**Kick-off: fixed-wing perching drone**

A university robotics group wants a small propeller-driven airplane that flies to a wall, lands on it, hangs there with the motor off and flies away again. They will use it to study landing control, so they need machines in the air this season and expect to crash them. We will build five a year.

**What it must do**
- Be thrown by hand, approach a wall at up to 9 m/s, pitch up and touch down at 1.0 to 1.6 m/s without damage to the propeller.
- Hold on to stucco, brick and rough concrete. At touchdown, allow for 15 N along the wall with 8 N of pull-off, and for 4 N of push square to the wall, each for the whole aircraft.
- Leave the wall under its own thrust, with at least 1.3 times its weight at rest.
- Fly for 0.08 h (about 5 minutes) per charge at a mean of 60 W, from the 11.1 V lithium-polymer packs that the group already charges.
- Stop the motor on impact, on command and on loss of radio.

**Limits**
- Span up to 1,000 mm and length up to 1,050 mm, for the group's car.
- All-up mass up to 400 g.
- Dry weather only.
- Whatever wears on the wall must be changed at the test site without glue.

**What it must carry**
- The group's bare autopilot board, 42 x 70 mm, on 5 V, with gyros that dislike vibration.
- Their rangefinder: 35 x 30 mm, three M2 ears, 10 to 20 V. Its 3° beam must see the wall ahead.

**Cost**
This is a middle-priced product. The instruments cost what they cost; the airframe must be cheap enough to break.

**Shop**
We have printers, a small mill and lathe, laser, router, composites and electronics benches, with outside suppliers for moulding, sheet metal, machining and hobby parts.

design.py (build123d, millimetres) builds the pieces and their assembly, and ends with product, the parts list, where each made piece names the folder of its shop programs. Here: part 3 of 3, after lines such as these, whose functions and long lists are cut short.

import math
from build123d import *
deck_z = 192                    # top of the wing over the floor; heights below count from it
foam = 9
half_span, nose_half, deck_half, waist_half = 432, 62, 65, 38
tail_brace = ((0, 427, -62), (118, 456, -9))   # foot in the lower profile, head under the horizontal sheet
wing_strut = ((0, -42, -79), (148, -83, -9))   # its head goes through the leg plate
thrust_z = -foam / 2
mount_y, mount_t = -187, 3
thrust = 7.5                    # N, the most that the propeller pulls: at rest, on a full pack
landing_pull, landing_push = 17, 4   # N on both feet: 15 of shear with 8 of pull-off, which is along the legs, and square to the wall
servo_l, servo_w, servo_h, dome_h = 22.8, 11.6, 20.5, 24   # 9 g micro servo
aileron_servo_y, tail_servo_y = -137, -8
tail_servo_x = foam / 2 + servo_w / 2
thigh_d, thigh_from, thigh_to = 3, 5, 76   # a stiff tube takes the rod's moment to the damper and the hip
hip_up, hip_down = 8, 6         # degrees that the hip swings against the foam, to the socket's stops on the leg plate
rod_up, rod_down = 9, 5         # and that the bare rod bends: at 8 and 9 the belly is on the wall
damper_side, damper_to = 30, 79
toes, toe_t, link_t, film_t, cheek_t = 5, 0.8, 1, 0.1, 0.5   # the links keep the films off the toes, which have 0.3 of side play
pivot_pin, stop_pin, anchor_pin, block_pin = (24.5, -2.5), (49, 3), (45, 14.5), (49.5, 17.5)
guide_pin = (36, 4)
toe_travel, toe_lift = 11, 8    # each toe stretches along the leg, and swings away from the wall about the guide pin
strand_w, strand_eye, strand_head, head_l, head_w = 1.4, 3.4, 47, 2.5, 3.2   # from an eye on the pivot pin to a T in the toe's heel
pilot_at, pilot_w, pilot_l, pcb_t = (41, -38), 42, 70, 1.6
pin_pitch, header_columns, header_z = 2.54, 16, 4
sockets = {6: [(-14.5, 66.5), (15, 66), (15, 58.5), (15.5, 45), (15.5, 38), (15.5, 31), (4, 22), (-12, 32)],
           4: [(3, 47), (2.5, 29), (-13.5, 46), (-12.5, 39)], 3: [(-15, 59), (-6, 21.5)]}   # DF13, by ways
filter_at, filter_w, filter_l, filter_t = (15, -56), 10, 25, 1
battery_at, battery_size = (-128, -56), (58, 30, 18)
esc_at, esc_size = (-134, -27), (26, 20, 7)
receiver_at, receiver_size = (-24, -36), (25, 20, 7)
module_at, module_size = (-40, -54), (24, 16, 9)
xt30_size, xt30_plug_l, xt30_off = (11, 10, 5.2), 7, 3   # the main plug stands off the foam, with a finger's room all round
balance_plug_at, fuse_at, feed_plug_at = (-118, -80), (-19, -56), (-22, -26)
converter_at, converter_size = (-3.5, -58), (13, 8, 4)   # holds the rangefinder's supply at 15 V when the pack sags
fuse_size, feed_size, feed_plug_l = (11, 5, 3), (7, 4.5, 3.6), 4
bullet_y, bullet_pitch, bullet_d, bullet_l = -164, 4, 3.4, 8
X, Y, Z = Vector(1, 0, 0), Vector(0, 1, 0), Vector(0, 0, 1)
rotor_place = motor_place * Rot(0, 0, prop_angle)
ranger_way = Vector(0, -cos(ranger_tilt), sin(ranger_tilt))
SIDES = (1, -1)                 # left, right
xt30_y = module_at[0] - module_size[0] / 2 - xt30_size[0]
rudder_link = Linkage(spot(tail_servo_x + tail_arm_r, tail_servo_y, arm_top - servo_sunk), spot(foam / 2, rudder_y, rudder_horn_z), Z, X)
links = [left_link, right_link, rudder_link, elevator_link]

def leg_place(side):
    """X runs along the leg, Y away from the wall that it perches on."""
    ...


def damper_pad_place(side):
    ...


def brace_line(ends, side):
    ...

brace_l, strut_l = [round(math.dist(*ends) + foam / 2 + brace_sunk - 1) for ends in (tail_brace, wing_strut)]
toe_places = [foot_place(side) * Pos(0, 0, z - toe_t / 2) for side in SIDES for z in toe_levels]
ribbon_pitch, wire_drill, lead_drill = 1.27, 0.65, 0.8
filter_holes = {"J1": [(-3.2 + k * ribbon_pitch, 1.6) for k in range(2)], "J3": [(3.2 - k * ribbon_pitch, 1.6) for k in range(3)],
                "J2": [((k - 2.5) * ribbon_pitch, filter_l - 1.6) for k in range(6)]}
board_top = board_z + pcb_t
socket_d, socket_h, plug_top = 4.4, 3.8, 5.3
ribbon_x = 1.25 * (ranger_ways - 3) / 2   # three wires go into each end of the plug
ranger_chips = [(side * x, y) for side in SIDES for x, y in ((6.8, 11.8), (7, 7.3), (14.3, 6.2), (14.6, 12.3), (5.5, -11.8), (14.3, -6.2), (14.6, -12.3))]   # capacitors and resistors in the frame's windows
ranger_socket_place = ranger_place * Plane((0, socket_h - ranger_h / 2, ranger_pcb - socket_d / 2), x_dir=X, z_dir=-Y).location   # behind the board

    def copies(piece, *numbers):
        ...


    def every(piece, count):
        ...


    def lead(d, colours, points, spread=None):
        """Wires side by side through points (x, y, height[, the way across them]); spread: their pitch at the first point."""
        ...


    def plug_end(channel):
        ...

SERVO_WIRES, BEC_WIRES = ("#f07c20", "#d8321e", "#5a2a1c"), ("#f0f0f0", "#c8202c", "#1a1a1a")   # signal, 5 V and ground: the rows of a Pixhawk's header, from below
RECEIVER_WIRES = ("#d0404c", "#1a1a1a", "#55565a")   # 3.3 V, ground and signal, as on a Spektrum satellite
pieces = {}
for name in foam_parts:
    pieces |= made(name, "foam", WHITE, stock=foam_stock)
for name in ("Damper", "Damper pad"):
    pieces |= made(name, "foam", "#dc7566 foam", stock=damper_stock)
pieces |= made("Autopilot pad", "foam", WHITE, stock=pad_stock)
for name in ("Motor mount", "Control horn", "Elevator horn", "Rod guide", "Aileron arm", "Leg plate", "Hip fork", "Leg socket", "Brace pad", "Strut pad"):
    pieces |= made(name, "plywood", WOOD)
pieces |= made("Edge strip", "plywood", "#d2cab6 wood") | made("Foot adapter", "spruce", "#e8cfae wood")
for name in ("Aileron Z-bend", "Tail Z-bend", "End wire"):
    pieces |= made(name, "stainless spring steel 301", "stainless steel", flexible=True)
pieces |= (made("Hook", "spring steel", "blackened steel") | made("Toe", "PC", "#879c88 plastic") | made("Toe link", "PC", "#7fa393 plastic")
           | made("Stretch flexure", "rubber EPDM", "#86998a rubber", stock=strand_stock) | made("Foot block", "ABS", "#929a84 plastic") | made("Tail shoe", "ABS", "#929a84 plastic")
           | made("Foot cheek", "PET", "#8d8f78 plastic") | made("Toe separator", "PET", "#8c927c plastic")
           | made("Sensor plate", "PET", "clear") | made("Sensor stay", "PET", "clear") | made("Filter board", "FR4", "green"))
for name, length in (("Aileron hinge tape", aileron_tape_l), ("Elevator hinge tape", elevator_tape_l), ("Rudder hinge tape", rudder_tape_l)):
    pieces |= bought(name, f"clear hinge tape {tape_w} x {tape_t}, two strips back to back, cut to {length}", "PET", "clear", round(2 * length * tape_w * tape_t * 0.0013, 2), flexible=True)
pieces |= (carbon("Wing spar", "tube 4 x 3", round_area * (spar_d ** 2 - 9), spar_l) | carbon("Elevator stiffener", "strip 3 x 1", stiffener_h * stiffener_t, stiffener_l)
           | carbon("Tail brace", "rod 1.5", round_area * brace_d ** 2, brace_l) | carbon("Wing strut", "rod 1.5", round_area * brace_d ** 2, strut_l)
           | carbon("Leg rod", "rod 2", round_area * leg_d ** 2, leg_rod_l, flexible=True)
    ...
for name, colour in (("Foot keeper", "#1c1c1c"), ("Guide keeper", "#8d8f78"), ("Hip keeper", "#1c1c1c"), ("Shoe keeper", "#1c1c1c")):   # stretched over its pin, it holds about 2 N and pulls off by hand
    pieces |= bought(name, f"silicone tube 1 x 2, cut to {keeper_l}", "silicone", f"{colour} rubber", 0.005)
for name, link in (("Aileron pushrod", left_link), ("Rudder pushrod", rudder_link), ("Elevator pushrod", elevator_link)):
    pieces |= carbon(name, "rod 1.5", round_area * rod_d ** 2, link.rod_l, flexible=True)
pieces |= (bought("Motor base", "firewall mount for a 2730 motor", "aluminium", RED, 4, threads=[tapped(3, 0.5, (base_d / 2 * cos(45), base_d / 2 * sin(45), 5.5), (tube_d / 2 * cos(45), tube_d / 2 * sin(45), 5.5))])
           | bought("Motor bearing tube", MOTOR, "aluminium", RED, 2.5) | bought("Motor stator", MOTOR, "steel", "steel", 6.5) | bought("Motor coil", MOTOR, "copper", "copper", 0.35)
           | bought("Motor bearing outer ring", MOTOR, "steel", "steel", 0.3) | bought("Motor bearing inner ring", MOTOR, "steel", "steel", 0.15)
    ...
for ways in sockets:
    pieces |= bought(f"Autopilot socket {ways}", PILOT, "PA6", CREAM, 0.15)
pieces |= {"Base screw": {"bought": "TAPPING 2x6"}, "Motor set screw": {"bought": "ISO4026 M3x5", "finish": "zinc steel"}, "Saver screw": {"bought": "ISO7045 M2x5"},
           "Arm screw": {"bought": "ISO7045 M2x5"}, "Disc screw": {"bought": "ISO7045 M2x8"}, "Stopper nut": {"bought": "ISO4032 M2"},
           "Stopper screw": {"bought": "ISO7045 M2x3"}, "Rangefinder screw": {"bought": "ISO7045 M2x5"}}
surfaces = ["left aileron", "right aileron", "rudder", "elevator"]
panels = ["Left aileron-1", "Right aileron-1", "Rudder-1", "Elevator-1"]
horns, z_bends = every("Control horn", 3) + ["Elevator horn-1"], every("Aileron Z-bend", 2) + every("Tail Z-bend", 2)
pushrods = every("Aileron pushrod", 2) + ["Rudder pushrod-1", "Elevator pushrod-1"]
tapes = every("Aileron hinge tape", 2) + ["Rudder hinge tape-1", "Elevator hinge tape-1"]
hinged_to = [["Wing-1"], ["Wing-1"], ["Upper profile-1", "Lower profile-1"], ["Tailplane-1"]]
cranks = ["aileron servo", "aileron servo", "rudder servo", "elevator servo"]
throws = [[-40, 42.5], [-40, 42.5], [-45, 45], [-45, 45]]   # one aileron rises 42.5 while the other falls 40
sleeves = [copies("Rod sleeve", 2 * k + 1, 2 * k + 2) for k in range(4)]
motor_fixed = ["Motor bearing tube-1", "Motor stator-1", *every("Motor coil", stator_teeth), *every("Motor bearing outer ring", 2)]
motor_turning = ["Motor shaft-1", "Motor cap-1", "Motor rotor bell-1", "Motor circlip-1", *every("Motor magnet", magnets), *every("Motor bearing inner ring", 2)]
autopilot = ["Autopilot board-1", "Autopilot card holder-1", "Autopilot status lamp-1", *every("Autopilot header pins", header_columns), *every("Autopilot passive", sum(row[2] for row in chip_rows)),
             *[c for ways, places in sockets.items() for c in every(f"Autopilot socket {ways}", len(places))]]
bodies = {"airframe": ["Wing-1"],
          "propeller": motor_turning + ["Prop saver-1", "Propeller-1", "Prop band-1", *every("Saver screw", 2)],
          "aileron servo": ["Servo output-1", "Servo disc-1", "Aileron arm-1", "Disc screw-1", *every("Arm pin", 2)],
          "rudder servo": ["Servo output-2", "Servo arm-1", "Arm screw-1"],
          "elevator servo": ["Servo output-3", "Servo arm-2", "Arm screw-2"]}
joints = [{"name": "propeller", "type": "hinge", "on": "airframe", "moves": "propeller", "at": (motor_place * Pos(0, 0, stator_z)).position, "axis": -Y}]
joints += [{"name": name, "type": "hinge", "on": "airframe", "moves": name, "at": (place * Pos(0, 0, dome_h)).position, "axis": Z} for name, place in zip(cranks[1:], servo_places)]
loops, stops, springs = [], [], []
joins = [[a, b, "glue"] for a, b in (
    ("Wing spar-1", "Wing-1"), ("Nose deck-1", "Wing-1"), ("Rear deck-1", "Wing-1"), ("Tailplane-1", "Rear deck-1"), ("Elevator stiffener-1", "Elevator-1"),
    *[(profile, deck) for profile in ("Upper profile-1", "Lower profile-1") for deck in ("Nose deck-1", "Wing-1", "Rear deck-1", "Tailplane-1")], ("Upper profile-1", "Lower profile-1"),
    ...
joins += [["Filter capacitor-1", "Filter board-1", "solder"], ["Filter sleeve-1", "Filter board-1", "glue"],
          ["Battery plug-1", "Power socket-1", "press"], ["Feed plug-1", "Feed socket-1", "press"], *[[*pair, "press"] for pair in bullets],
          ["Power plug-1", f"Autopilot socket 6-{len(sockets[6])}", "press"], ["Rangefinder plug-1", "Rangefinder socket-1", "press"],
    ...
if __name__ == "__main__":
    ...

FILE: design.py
    for k, (name, link) in enumerate(zip(surfaces, links)):
        n, rod = k + 1, f"{name} pushrod"
        stopper_copies = [f"Linkage stopper-{n}", f"Stopper nut-{n}", f"Stopper screw-{n}"]
        bodies[name] = [panels[k], horns[k]] + ["Elevator stiffener-1"] * (name == "elevator")
        if name == "rudder":
            bodies[name] += ["Tail shoe-1", *every("Shoe pin", 2), *every("Shoe keeper", 4)]
        bodies[rod] = [f"End wire-{n}", pushrods[k], z_bends[k], *sleeves[k]]
        joints.append({"name": name, "type": "hinge", "on": "airframe", "moves": name, "at": link.hinge, "axis": link.aft.cross(link.out), "range": throws[k], "flexes": tapes[k]})
        if link is rudder_link:   # servo and rudder turn about parallel axes
            bodies[rod] += stopper_copies
            joints.append({"name": f"{name} stopper", "type": "hinge", "on": cranks[k], "moves": rod, "at": link.stopper, "axis": Z})
            loops.append({"between": [rod, name], "at": link.hole, "axis": Z})
        else:                     # the end wire bends a degree or two as the horn rises and falls
            bodies[f"{name} stopper"] = stopper_copies
            joints.append({"name": f"{name} stopper", "type": "hinge", "on": cranks[k], "moves": f"{name} stopper", "at": link.stopper, "axis": Z})
            joints.append({"name": f"{name} wire", "type": "hinge", "on": f"{name} stopper", "moves": rod, "at": link.eye, "axis": link.way.cross(link.over), "range": [-2, 2], "flexes": f"End wire-{n}"})
            loops.append({"between": [rod, name], "at": link.hole, "type": "ball"})   # a Z-bend that rocks in the play of its hole
        # Tape holds on EPP over a coat of contact cement for polyolefins
        joins += [[tapes[k], c, "glue"] for c in hinged_to[k] + [panels[k]]] + [[horns[k], panels[k], "glue"]]
        joins += [[sleeve_copy, c, "glue"] for sleeve_copy, wire in zip(sleeves[k], (f"End wire-{n}", z_bends[k])) for c in (wire, pushrods[k])]

    def put(names, way, travel=40):
        return {"put": names if isinstance(names, list) else [names], "from": way, "travel": travel}

    # Each leg is the foam at its hip in series with its bare rod (21 N/m). At rest that is 0.63 N m/rad, with two thirds of the work in the foam; the hip's stop keeps the blade 20 off the wall however the foam creeps.
    # In a landing the foam gives way at 1.3 N a foot, and both legs take 0.13 J, two fifths of it in the foam; the tail takes the rest, up to a touchdown at 1.15 m/s.
    # In a harder one the belly lands, and a blade that is struck tips off the saver's cone.
    leg_steps, links_and_toes = [], []

    for k, (side, hand) in enumerate(zip(SIDES, ("left", "right"))):
        n, numbers, hip, leg = k + 1, range(k * toes + 1, (k + 1) * toes + 1), f"{hand} hip", f"{hand} leg"
        way, up, across = [axis.direction for axis in (leg_place(side).x_axis, leg_place(side).y_axis, leg_place(side).z_axis)]
        cheeks, forks, hip_keepers, guide_keepers, (stop, anchor) = [copies(piece, 2 * n - 1, 2 * n) for piece in ("Foot cheek", "Hip fork", "Hip keeper", "Guide keeper", "Toe pin")]
        block, pad, plate, socket, rod = [f"{piece}-{n}" for piece in ("Foot block", "Damper pad", "Leg plate", "Leg socket", "Leg rod")]
        dowels, pins = [anchor, f"Flush pin-{n}"], [f"Pivot pin-{n}", stop, f"Guide pin-{n}"]
        keepers = copies("Foot keeper", *range(4 * k + 1, 4 * n + 1)) + guide_keepers
        films = copies("Toe separator", *range(k * (toes - 1) + 1, n * (toes - 1) + 1))
        bodies[hip] = [socket, f"Thigh-{n}", f"Damper-{n}"]
        bodies[leg] = [rod, f"Foot adapter-{n}", block, *cheeks, *dowels, *pins, *keepers, *films]
        joints.append({"name": hip, "type": "hinge", "on": "airframe", "moves": hip, "at": leg_place(side).position, "axis": across, "range": [-hip_down, hip_up]})
        stops += [{"joint": hip, "at": at, "between": [socket, plate]} for at in (-hip_down, hip_up)]
        joints.append({"name": leg, "type": "hinge", "on": hip, "moves": leg, "at": (leg_place(side) * Pos(thigh_to, 0, 0)).position, "axis": across, "range": [-rod_down, rod_up], "flexes": rod})
        # The pad is glued to the damper too, so that it works both ways.
        springs.append({"copy": pad, "from": ["airframe", damper_pad_place(side).position], "to": [hip, (damper_pad_place(side) * Pos(0, 0, damper_side)).position]})
        joins += [[a, b, "glue"] for a, b in (*[(fork, c) for fork in forks for c in (plate, "Wing-1")], (pad, plate), *[(f"Thigh-{n}", c) for c in (socket, f"Damper-{n}", rod)], (rod, f"Foot adapter-{n}"),
                                              *[(cheek_copy, c) for cheek_copy in cheeks for c in (f"Foot adapter-{n}", block)], *[(dowel, block) for dowel in dowels])]
        joins += [[keeper_copy, pin, "press"] for pin, *pair in (*zip(pins, keepers[::2], keepers[1::2]), (f"Hip pin-{n}", *hip_keepers)) for keeper_copy in pair]
        # The foot's shell is glued up empty. Toes, links and films go in dry from the open sole; three pins hold them, and pull out to renew a toe.
        steps = [{"put": [cheeks[0]]}, put([f"Foot adapter-{n}", block], across, 15), put(dowels, across, 20), put(cheeks[1], across, 15)]
        for t, film in zip(numbers, [*films, None]):
            name, place = f"{hand} toe {t - k * toes}", toe_places[t - 1]
            root = f"{name} link"
            bodies[root], bodies[name] = [f"Toe link-{t}"], [f"Toe-{t}", f"Hook-{t}", f"Stretch flexure-{t}"]
            pivot, eye, head = [(place * Pos(x, y, toe_t / 2)).position for x, y in (guide_pin, pivot_pin, (strand_head, pivot_pin[1]))]
            joints.append({"name": root, "type": "hinge", "on": leg, "moves": root, "at": pivot, "axis": across, "range": [0, toe_lift]})
            joints.append({"name": name, "type": "slide", "on": root, "moves": name, "at": pivot, "axis": way, "range": [0, toe_travel]})
            stops += [{"joint": joint, "at": at, "between": [f"Toe-{t}", other]}
                      for joint, at, other in ((root, 0, stop), (root, toe_lift, block), (name, 0, f"Toe link-{t}"), (name, toe_travel, f"Toe link-{t}"))]
            springs.append({"copy": f"Stretch flexure-{t}", "from": [leg, eye], "to": [name, head]})
            joins += [[f"{piece}-{t}", f"Toe-{t}", "glue"] for piece in ("Hook", "Stretch flexure")]
            links_and_toes.append((root, name))
            steps += [{"group": name, "steps": [{"put": [f"Toe-{t}"]}, *[put(f"{piece}-{t}", across, 5) for piece in ("Hook", "Stretch flexure", "Toe link")]]},
                      *[put(c, -up, 25) for c in (f"@{name}", film) if c]]
        # The pivot pin takes the strands' eyes first; a comb then draws the hooks forward by the preload, and the other two go through.
        steps += [*[put(pin, across, 20) for pin in pins], put(keepers[::2], -across, 8), put(keepers[1::2], across, 8)]
        # While the glue sets, the hooks of both feet rest in one row on the bench, and the dampers' level faces on their pads.
        leg_steps += [put(pad, -Z, 20), {"group": f"{leg} foot", "steps": steps},
                      {"group": leg, "steps": [{"put": [socket]}, put(f"Thigh-{n}", way, 30), put(f"Damper-{n}", way, 80), put(rod, way, 40), put(f"@{leg} foot", way, 25)]},
                      put(f"@{leg}", way), put(f"Hip pin-{n}", across, 20), put(hip_keepers[0], -across, 8), put(hip_keepers[1], across, 8)]

    def perched(swing, bend, lift, stretch):
        return {"left hip": swing, "right hip": swing, "left leg": bend, "right leg": bend, **{joint: value for pair in links_and_toes for joint, value in zip(pair, (lift, stretch))}}

    def rod_steps(k):
        n, link = k + 1, links[k]
        return [{"put": [z_bends[k]], "in_place": "threaded"}, put(sleeves[k][1], -link.way), put(pushrods[k], -link.way, link.rod_l + 20), put(sleeves[k][0], -link.way)]

    def stopper_steps(k):
        n = k + 1
        return [put(f"Linkage stopper-{n}", Z, 15), put(f"Stopper nut-{n}", -Z, 4)]

    order = [
        {"put": ["Wing-1"]}, put("Wing spar-1", -Z), put("Nose deck-1", -Y), put("Rear deck-1", Y), put("Tailplane-1", Y), put(every("Edge strip", 2), -Y),
        put(every("Leg plate", 2), -Z), put(every("Hip fork", 4), -Z), put(every("Brace pad", 2), -Z),
        *[put(c, links[k].aft, 70) for k in (0, 1, 3) for c in (tapes[k], panels[k])], put("Elevator stiffener-1", -Z), put("Motor mount-1", Z, 60),
        # The aileron servo is centred on a tester and gets its arm before the upper profile closes over it.
        {"group": "aileron arm", "steps": [{"put": ["Servo disc-1"]}, put("Aileron arm-1", Z), put(every("Arm pin", 2), Z), *stopper_steps(0), *stopper_steps(1)]},
        put(["Servo case-1", "Servo output-1"], Z), put("@aileron arm", Z), put("Disc screw-1", Z),
        put("Lower profile-1", -Z, 60), put("Upper profile-1", Z, 60), put(tapes[2], Y), put("Rudder-1", Y, 70),
        put("Tail shoe-1", Y, 30), put(every("Shoe pin", 2), X, 20), put(copies("Shoe keeper", 1, 3), -X, 8), put(copies("Shoe keeper", 2, 4), X, 8), put("Strut pad-1", X), put("Strut pad-2", -X),
        *[put(f"{rod}-{n + 1}", -brace_line(ends, side)[2], length + 20) for rod, ends, length in (("Tail brace", tail_brace, brace_l), ("Wing strut", wing_strut, strut_l)) for n, side in enumerate(SIDES)],
        put("Autopilot pad-1", Z), put(autopilot, Z), *[put(c, -Y, 10) for c in every("Servo plug", 4)], put(["Serial plug-1", "Receiver plug-1", "Power plug-1"], Z),
        put(horns[3], Z), put([horns[2], *copies("Rod guide", 1, 2, 3)], X), put(copies("Rod guide", 4, 5, 6), -X),
        *[step for k in (2, 3) for step in (
            *rod_steps(k), put([f"Servo case-{k}", f"Servo output-{k}"], Z),
            {"group": cranks[k], "steps": [{"put": [f"Servo arm-{k - 1}"]}, *stopper_steps(k)]}, put(f"@{cranks[k]}", Z), put(f"Arm screw-{k - 1}", Z),
            put(f"End wire-{k + 1}", -links[k].way, 60), put(f"Stopper screw-{k + 1}", Z))],
        *[step for k in (0, 1) for step in (
            {"group": f"{surfaces[k]} pushrod", "steps": [{"put": [pushrods[k]]}, put(sleeves[k][0], -links[k].way), put(sleeves[k][1], links[k].way), put(f"End wire-{k + 1}", -links[k].way)]},
            {"put": [f"@{surfaces[k]} pushrod"], "path": [links[k].way * 15, Z * 40]}, put(horns[k], Z), {"put": [z_bends[k]], "in_place": "threaded"}, put(f"Stopper screw-{k + 1}", Z))],
        *leg_steps,
        put("Motor base-1", -Y), put(every("Base screw", 4), -Y), put(motor_fixed + motor_turning, -Y), put("Motor set screw-1", (X + Z).normalized()),
        {"group": "rangefinder", "steps": [{"put": ["Rangefinder frame-1", "Rangefinder optics-1", "Rangefinder socket-1", *every("Rangefinder passive", len(ranger_chips))]}, put("Sensor plate-1", -ranger_way), put(every("Rangefinder screw", 3), -ranger_way)]},
        put("@rangefinder", Z), put(every("Sensor stay", 2), Y), {"put": ["Rangefinder plug-1"], "path": [ranger_socket_place.z_axis.direction * 4, X * 30]},
        # The filter's three leads are soldered on the bench, before its sleeve is shrunk; each ends in a plug, and the feed plug passes the hole in the wing.
        {"group": "filter", "steps": [{"put": ["Filter board-1"]}, put("Filter sleeve-1", -Z), put("Filter capacitor-1", -Y)]}, put("@filter", Z),
        put("Receiver-1", X), put(["Speed controller-1", "Battery tape-1", "Step-up converter-1", "Feed fuse-1", "Feed socket-1", "Plug tape-1", *every("Motor socket", 3)], -X),
        {"put": ["Power module-1", "Power socket-1"], "path": [-X * 6, -Y * 45, -X * 40]},
        put("Feed plug-1", Z, 6), put(every("Motor plug", 3), -Y, 6), put(["Battery-1", "Balance plug-1"], -X),
        put("Prop saver-1", -Y), *[put(f"Saver screw-{n + 1}", rotor_place.y_axis.direction * way) for n, way in enumerate(SIDES)], put("Propeller-1", -Y), {"put": ["Prop band-1"], "in_place": "wound"},
        put("Battery plug-1", -Y, 8)]   # last, so that the motor can't start while the propeller is fitted

    # Supply rails, drivers and leads. The battery plug is the main switch; impact, throttle cut and failsafe stop the motor through the speed controller.
    #   11.1 V, 13 A of the pack's 27: battery > XT30 > power module > speed controller > three bullet pairs > motor (sensorless: no encoder, no brake).
    #       The propeller's pitch keeps full throttle to about 12 A, and within the controller's 15 A on a full pack; as a second guard the autopilot reads the module's shunt and limits to 12 A.
    #       Full thrust lasts a few seconds, and the controller's heat sink faces the slipstream.
    #   11.1 V, 0.1 A: power module > 0.5 A fuse > step-up converter, 15 V > feed plug > filter board (resettable fuse, 18 V clamp diode, coil, capacitor) > ribbon > plug > rangefinder.
    #   5.3 V, 0.3 A of 2: the module's regulator > power lead, which also carries pack voltage and current > autopilot.
    #   5 V, 2.25 A of 3 with all three stalled: the speed controller's regulator > throttle lead > servo rail > three servo leads (each servo has its own driver and potentiometer).
    #   3.3 V, 30 mA: autopilot > receiver lead. Range data: ribbon > filter board > serial lead with its own ground > autopilot.
    #   A flight pack has no protection board. The autopilot leaves the wall at 3.8 V a cell at rest (40% left) or with 330 mAh drawn, whichever comes first, and starts no perch after that.
    #       13 A through 35 milliohm then leave 3.35 V a cell, against the controller's soft cut at 3.0 V; 5 s of take-off and a minute's flight take 110 of the 240 mAh. The balance plug is for the charger.
    servo_front, wire_x = tail_servo_y - servo_w / 2, -8
    esc_front, esc_back, battery_back = esc_at[0] - esc_size[0] / 2, esc_at[0] + esc_size[0] / 2, battery_at[0] + battery_size[0] / 2
    module_top, module_back = module_at[1] + module_size[1] / 2, module_at[0] + module_size[0] / 2
    bullet_x, fuse_x, feed_x, xt30_x = [-foam / 2 - off for off in (bullet_d / 2, fuse_size[2] / 2, feed_size[2] / 2, xt30_off + xt30_size[2] / 2)]
    feed_foot = feed_plug_at[1] - feed_size[0]
    fuse_front, fuse_back = [fuse_at[0] + way * fuse_size[0] / 2 for way in (-1, 1)]
    converter_front, converter_back = [converter_at[0] + way * converter_size[0] / 2 for way in (-1, 1)]
    serial_plug, receiver_plug, power_plug = [(pilot_at[0] + x, pilot_at[1] + y, board_top + plug_top) for x, y in (sockets[6][0], sockets[3][0], sockets[6][-1])]
    ranger_plug = (ranger_socket_place * Pos(0, 0, plug_top)).position - Z * deck_z
    pads = {name: (filter_at[0] + sum(x for x, y in holes) / len(holes), filter_at[1], holes[0][1] + 0.5) for name, holes in filter_holes.items()}
    PAIR, PHASES = ("#c8202c", "#1a1a1a"), ("#c8202c", "#e0c020", "#1a1a1a")
    # The ribbon is split in two, for the supply's and the serial ways at the two ends of the plug; the right half comes over the canopy.
    RIBBON = ("#a9a7a3",) * 5 + ("#b0567c",)
    ribbon = lead(1.2, RIBBON, [(4.5, -73.5, 69.5, X + Y * 0.2), (8.3, -78, 62.5, X + Y * 0.8), (7.5, -74, 52, X * 0.3 + Y), (9, -75, 42, X + Y),
                                (11, -72, 35, X + Y * 0.4), (14, -64, 33.5, X), (15, -58.5, 30, X), (pads["J2"][0], -57.7, 26.5, X), (pads["J2"][0], -57.6, pads["J2"][2], X)])
    ribbon_ends = [wire for side, x in ((-1, -1.5), (1, 6)) for wire in lead(1.2, RIBBON[:3], [
        (side * ribbon_x, ranger_plug.Y, ranger_plug.Z, X), (side * ribbon_x, -54.3, 68, X), (side * ribbon_x, -58.5, 66.8, X), (x, -66.5, 70, X), (x + 2.5, -73.5, 69.5, X)], 1.25)]
    for wire, end in zip(ribbon, ribbon_ends):
        wire["through"][:1] = end["through"][:-1] + [[*wire["through"][0][:2], (Vector(0.4, -1, -0.5)).normalized()]]
    cables = [
        *lead(1, SERVO_WIRES, [*plug_end("aileron"), (41, -70, 5), (32, -79, 6), (19, -83, 10), (11, -82, 15, X + Z), (8, -77, 19, X), (7.8, -71.5, 15, X), (8, -68, 3, X), (8, -68, -8, X), (8.5, -73, -13, X),
                               (11, -90, -12, X), (15, -111, -11, X), (13, -123, -10.2, -Y), (servo_w / 2, -124, -10.2, -Y)], pin_pitch),
        *lead(1, SERVO_WIRES, [*plug_end("rudder"), (38, -68, 3), (32, -79, 3), (28, -89, 6), (19, -93, 12), (11, -88, 18), (7.5, -78, 21), (7, -63, 22), (7, -45, 21), (7, -31, 18), (8.5, -23, 10, X + Z),
                               (tail_servo_x, servo_front - 5, 3, X), (tail_servo_x, servo_front, 1.2, X)], pin_pitch),
        *lead(1, SERVO_WIRES, [*plug_end("elevator"), (35, -65, 3), (27, -68, 2.5, Z - Y), (19, -68, 2.6, -Y), (14, -67.5, -0.5, -Y), (13, -67, -8, -Y), (10.5, -65.5, -15.5, -Y), (0, -62, -18, -Y), (-9, -60, -15.5, -Y),
                               (-12, -58.5, -7, -Y), (-12, -58, -1, -Y - X), (-11.5, -53, 3.5, -X), (-tail_servo_x, -35, 2.8, -X), (-tail_servo_x, servo_front, 1.2, -X)], pin_pitch),
        *lead(1, BEC_WIRES, [*plug_end("throttle"), (33.5, -64.5, 7), (23, -67, 13, Z - Y), (15, -64.5, 13.5, -Y), (10, -63.8, 9, -Y), (9.5, -63.5, 0, -Y), (9.5, -64, -9, -Y), (6.5, -65.5, -12.7, -Y), (0, -67.5, -13.2, -Y),
                                   (-6, -70.5, -14.2, -Y - Z), (-8.5, -82, -17.5, -Z), (wire_x, -100, -20, -Z), (wire_x, esc_back, -21, -Z)], pin_pitch),
        *lead(0.9, RECEIVER_WIRES, [(*receiver_plug, X), (26, 20.8, 15, X), (25.5, 16, 18.5, X), (24.5, 7, 17.8, X + Z), (22, -2, 15.5), (20.5, -12, 13.5), (17.5, -25, 12.5), (15, -37, 11, X + Z), (14, -45, 7, X + Y * 0.3),
                                                     (14.2, -48.5, -1, Y), (14.2, -49, -10, Y), (12.5, -48.5, -22, Y), (9, -45, -32, Y + Z), (8, -41, -35.5), (8, receiver_at[0] - receiver_size[0] / 2, receiver_at[1])]),
        *lead(0.7, ("#1a1a1a", "#2a2a2a", "#3a3a3a"), [(*serial_plug, X), (26, 28.3, 15, X), (23.5, 23.5, 18, X), (21.5, 8, 14.5, X + Z), (19.5, -2, 11.5), (18.5, -12, 9), (18, -25, 5), (17.5, -40, 3, X + Z), (pads["J3"][0], -50, 2.2, X), (*pads["J3"], X)], ribbon_pitch),
        *lead(0.6, ("#c8202c",) + ("#1a1a1a",) * 5, [(*power_plug, X), (29, -6.3, 14.8, X), (28, -10.5, 16.8, X), (25.5, -18, 13.8, X), (19.5, -29, 9, X), (14, -39, 6, X), (11.8, -46.5, 3, X + Y * 0.6), (11.8, -49, -2.5, Y), (11.8, -49, -9, Y),
                                                     (8.5, -50, -16, Y), (0, -51, -18, Y), (-6.5, -50.5, -20.5, Y), (-9.5, -45, -31, Y), (-9.5, -41.5, -40, Y), (-9.5, -41, module_top, Y)], 1.25),
        *lead(0.8, PAIR, [(*pads["J1"], X), (pads["J1"][0], -53.8, 2.1, X), (10.6, -51.2, 0.2, X + Y), (9.6, -49.5, -4, Y), (9.4, -49, -9, Y), (6.5, -48.8, -12.5, Y), (0, -48.5, -13, Y), (-6, -46.5, -13, Y + Z * 0.5),
                          (-7, -38, -13.2, Z), (feed_x, -27, -13.8, Z + Y * 0.3), (feed_x, feed_plug_at[0] - 0.3, -18.5, Y), (feed_x, feed_plug_at[0], feed_plug_at[1] + feed_plug_l, Y)], ribbon_pitch),
        *lead(0.8, PAIR[:1], [(fuse_x, module_back, fuse_at[1]), (fuse_x, fuse_front, fuse_at[1])]),
        *lead(0.8, PAIR[:1], [(fuse_x, fuse_back, fuse_at[1]), (fuse_x, converter_front, fuse_at[1])]),
        *lead(0.8, PAIR[1:], [(fuse_x, module_back, -60), (fuse_x, converter_front, -60)]),
        *lead(0.8, PAIR, [(feed_x, feed_plug_at[0], feed_foot, Y), (feed_x, feed_plug_at[0], -37, Y + Z), (feed_x, -14, -43.5, Y + Z), (feed_x, 0, -47, Z), (feed_x, 7.5, -50, Y + Z),
                          (feed_x, 9.5, -54, Y), (feed_x, 7, converter_at[1], Y - Z), (feed_x, converter_back, converter_at[1], -Z)], ribbon_pitch),
        *ribbon,
        *lead(1.6, PHASES[::-1], [(bullet_x, bullet_y - bullet_l, esc_at[1]), (-7.5, -177, -26.5), (-13, -182, -24), (-17, mount_y - 1, thrust_z - 17, Z - X), (-14.5, mount_y - 9, thrust_z - 14.5, Z - X),
                                  (-10.5, mount_y - 12.6, thrust_z - 10.5, Z - X), (-7.2, mount_y - 13.4, thrust_z - 7.2, Z - X)], bullet_pitch),
        *[wire for k, colour in zip((1, 0, -1), PHASES) for wire in lead(1.6, [colour], [(x, y, esc_at[1] + k * bullet_pitch) for x, y in ((bullet_x, bullet_y + bullet_l), (wire_x, esc_front))])],
        *lead(2, PAIR, [(wire_x, esc_back, -31), (-6.5, -108, -31), (-6, -70, -30.5), (-6, -56.5, -32, Z + Y * 0.6), (-6.5, -49.5, -39, Y + Z * 0.3), (-7, -48.5, module_top, Y)]),
        *lead(2, PAIR, [(xt30_x, xt30_y - xt30_plug_l, module_at[1]), (xt30_x - 0.5, -76, -54), (-16, -83, -53.5), (-22, -87, -52), (-20.5, -94, -50.5), (-19, battery_back, -50)], 5),
        *lead(1, ("#c8202c", "#e0c020", "#2050c0", "#1a1a1a"), [(-8.1, balance_plug_at[0] + 8, balance_plug_at[1]), (-8.3, -100, -79.5), (-9, -92.5, -73, -Y), (-10, -95, -67, -Z - Y), (-10, battery_back, -66, -Z)], 2.5)]

    product = {
        "name": "S-MAD fixed-wing perching drone",
        "yearly": 5,
        "pieces": pieces, "bodies": bodies, "joins": joins, "joints": joints, "loops": loops, "stops": stops, "springs": springs, "cables": cables, "order": order,
        "bends": [*[[pushrods[2], c] for c in copies("Rod guide", 1, 2, 3)], *[[pushrods[3], c] for c in copies("Rod guide", 4, 5, 6)]],
        # Surface ratings are the servo's through its linkage: 0.77 : 1 to the ailerons, which one servo works together, and 1.08 : 1 to the tail.
        "drives": [{"joint": "propeller", "by": ["Motor stator-1", "Motor rotor bell-1"], "rated": 0.05, "peak": 0.07, "speed": 63000},
                   {"joint": "left aileron", "by": ["Servo case-1", "Servo output-1"], "rated": 0.04, "peak": 0.12, "speed": 780},
                   {"joint": "rudder", "by": ["Servo case-2", "Servo output-2"], "rated": 0.055, "peak": 0.17, "speed": 550},
                   {"joint": "elevator", "by": ["Servo case-3", "Servo output-3"], "rated": 0.055, "peak": 0.17, "speed": 550}],
        "balances": True, "stands": False,   # it is thrown by hand, flies, and hangs on a wall
        # 60 W is the mean of a flight; full thrust draws 133 W for a few seconds
        "spec": {"grams": 320, "size": [2 * half_span, None, None], "volts": 11.1, "watts": 60, "run_hours": 0.08,
                 "loads": [{"on": "Propeller-1", "newtons": thrust, "way": -Y},
                           *[{"on": f"Foot adapter-{n + 1}", "newtons": landing_pull / 2, "way": leg_place(side).x_axis.direction} for n, side in enumerate(SIDES)],
                           *[{"on": c, "newtons": landing_push / 2, "way": Z} for c in every("Foot adapter", 2)]]},
        "show": [{"move": {"propeller": 720, "left aileron": 30}, "seconds": 0.9, "steady": True},
                 {"move": {"propeller": 1440, "left aileron": -30, "rudder": 35}, "seconds": 0.9, "steady": True},
                 {"move": {"propeller": 2160, "left aileron": 0, "rudder": -35, "elevator": 45}, "seconds": 0.9, "steady": True},
                 {"move": {"propeller": 3060, "rudder": 0, "elevator": -20}, "seconds": 0.9, "steady": True},
                 {"move": {"propeller": 3240, "elevator": 0, **perched(hip_up, 6, 6, 7)}, "seconds": 0.8},
                 {"move": perched(6, 3, 7, 1), "seconds": 0.7},
                 {"move": {"propeller": 4320, **perched(0, 0, 0, 0)}, "seconds": 1, "steady": True}],
    }
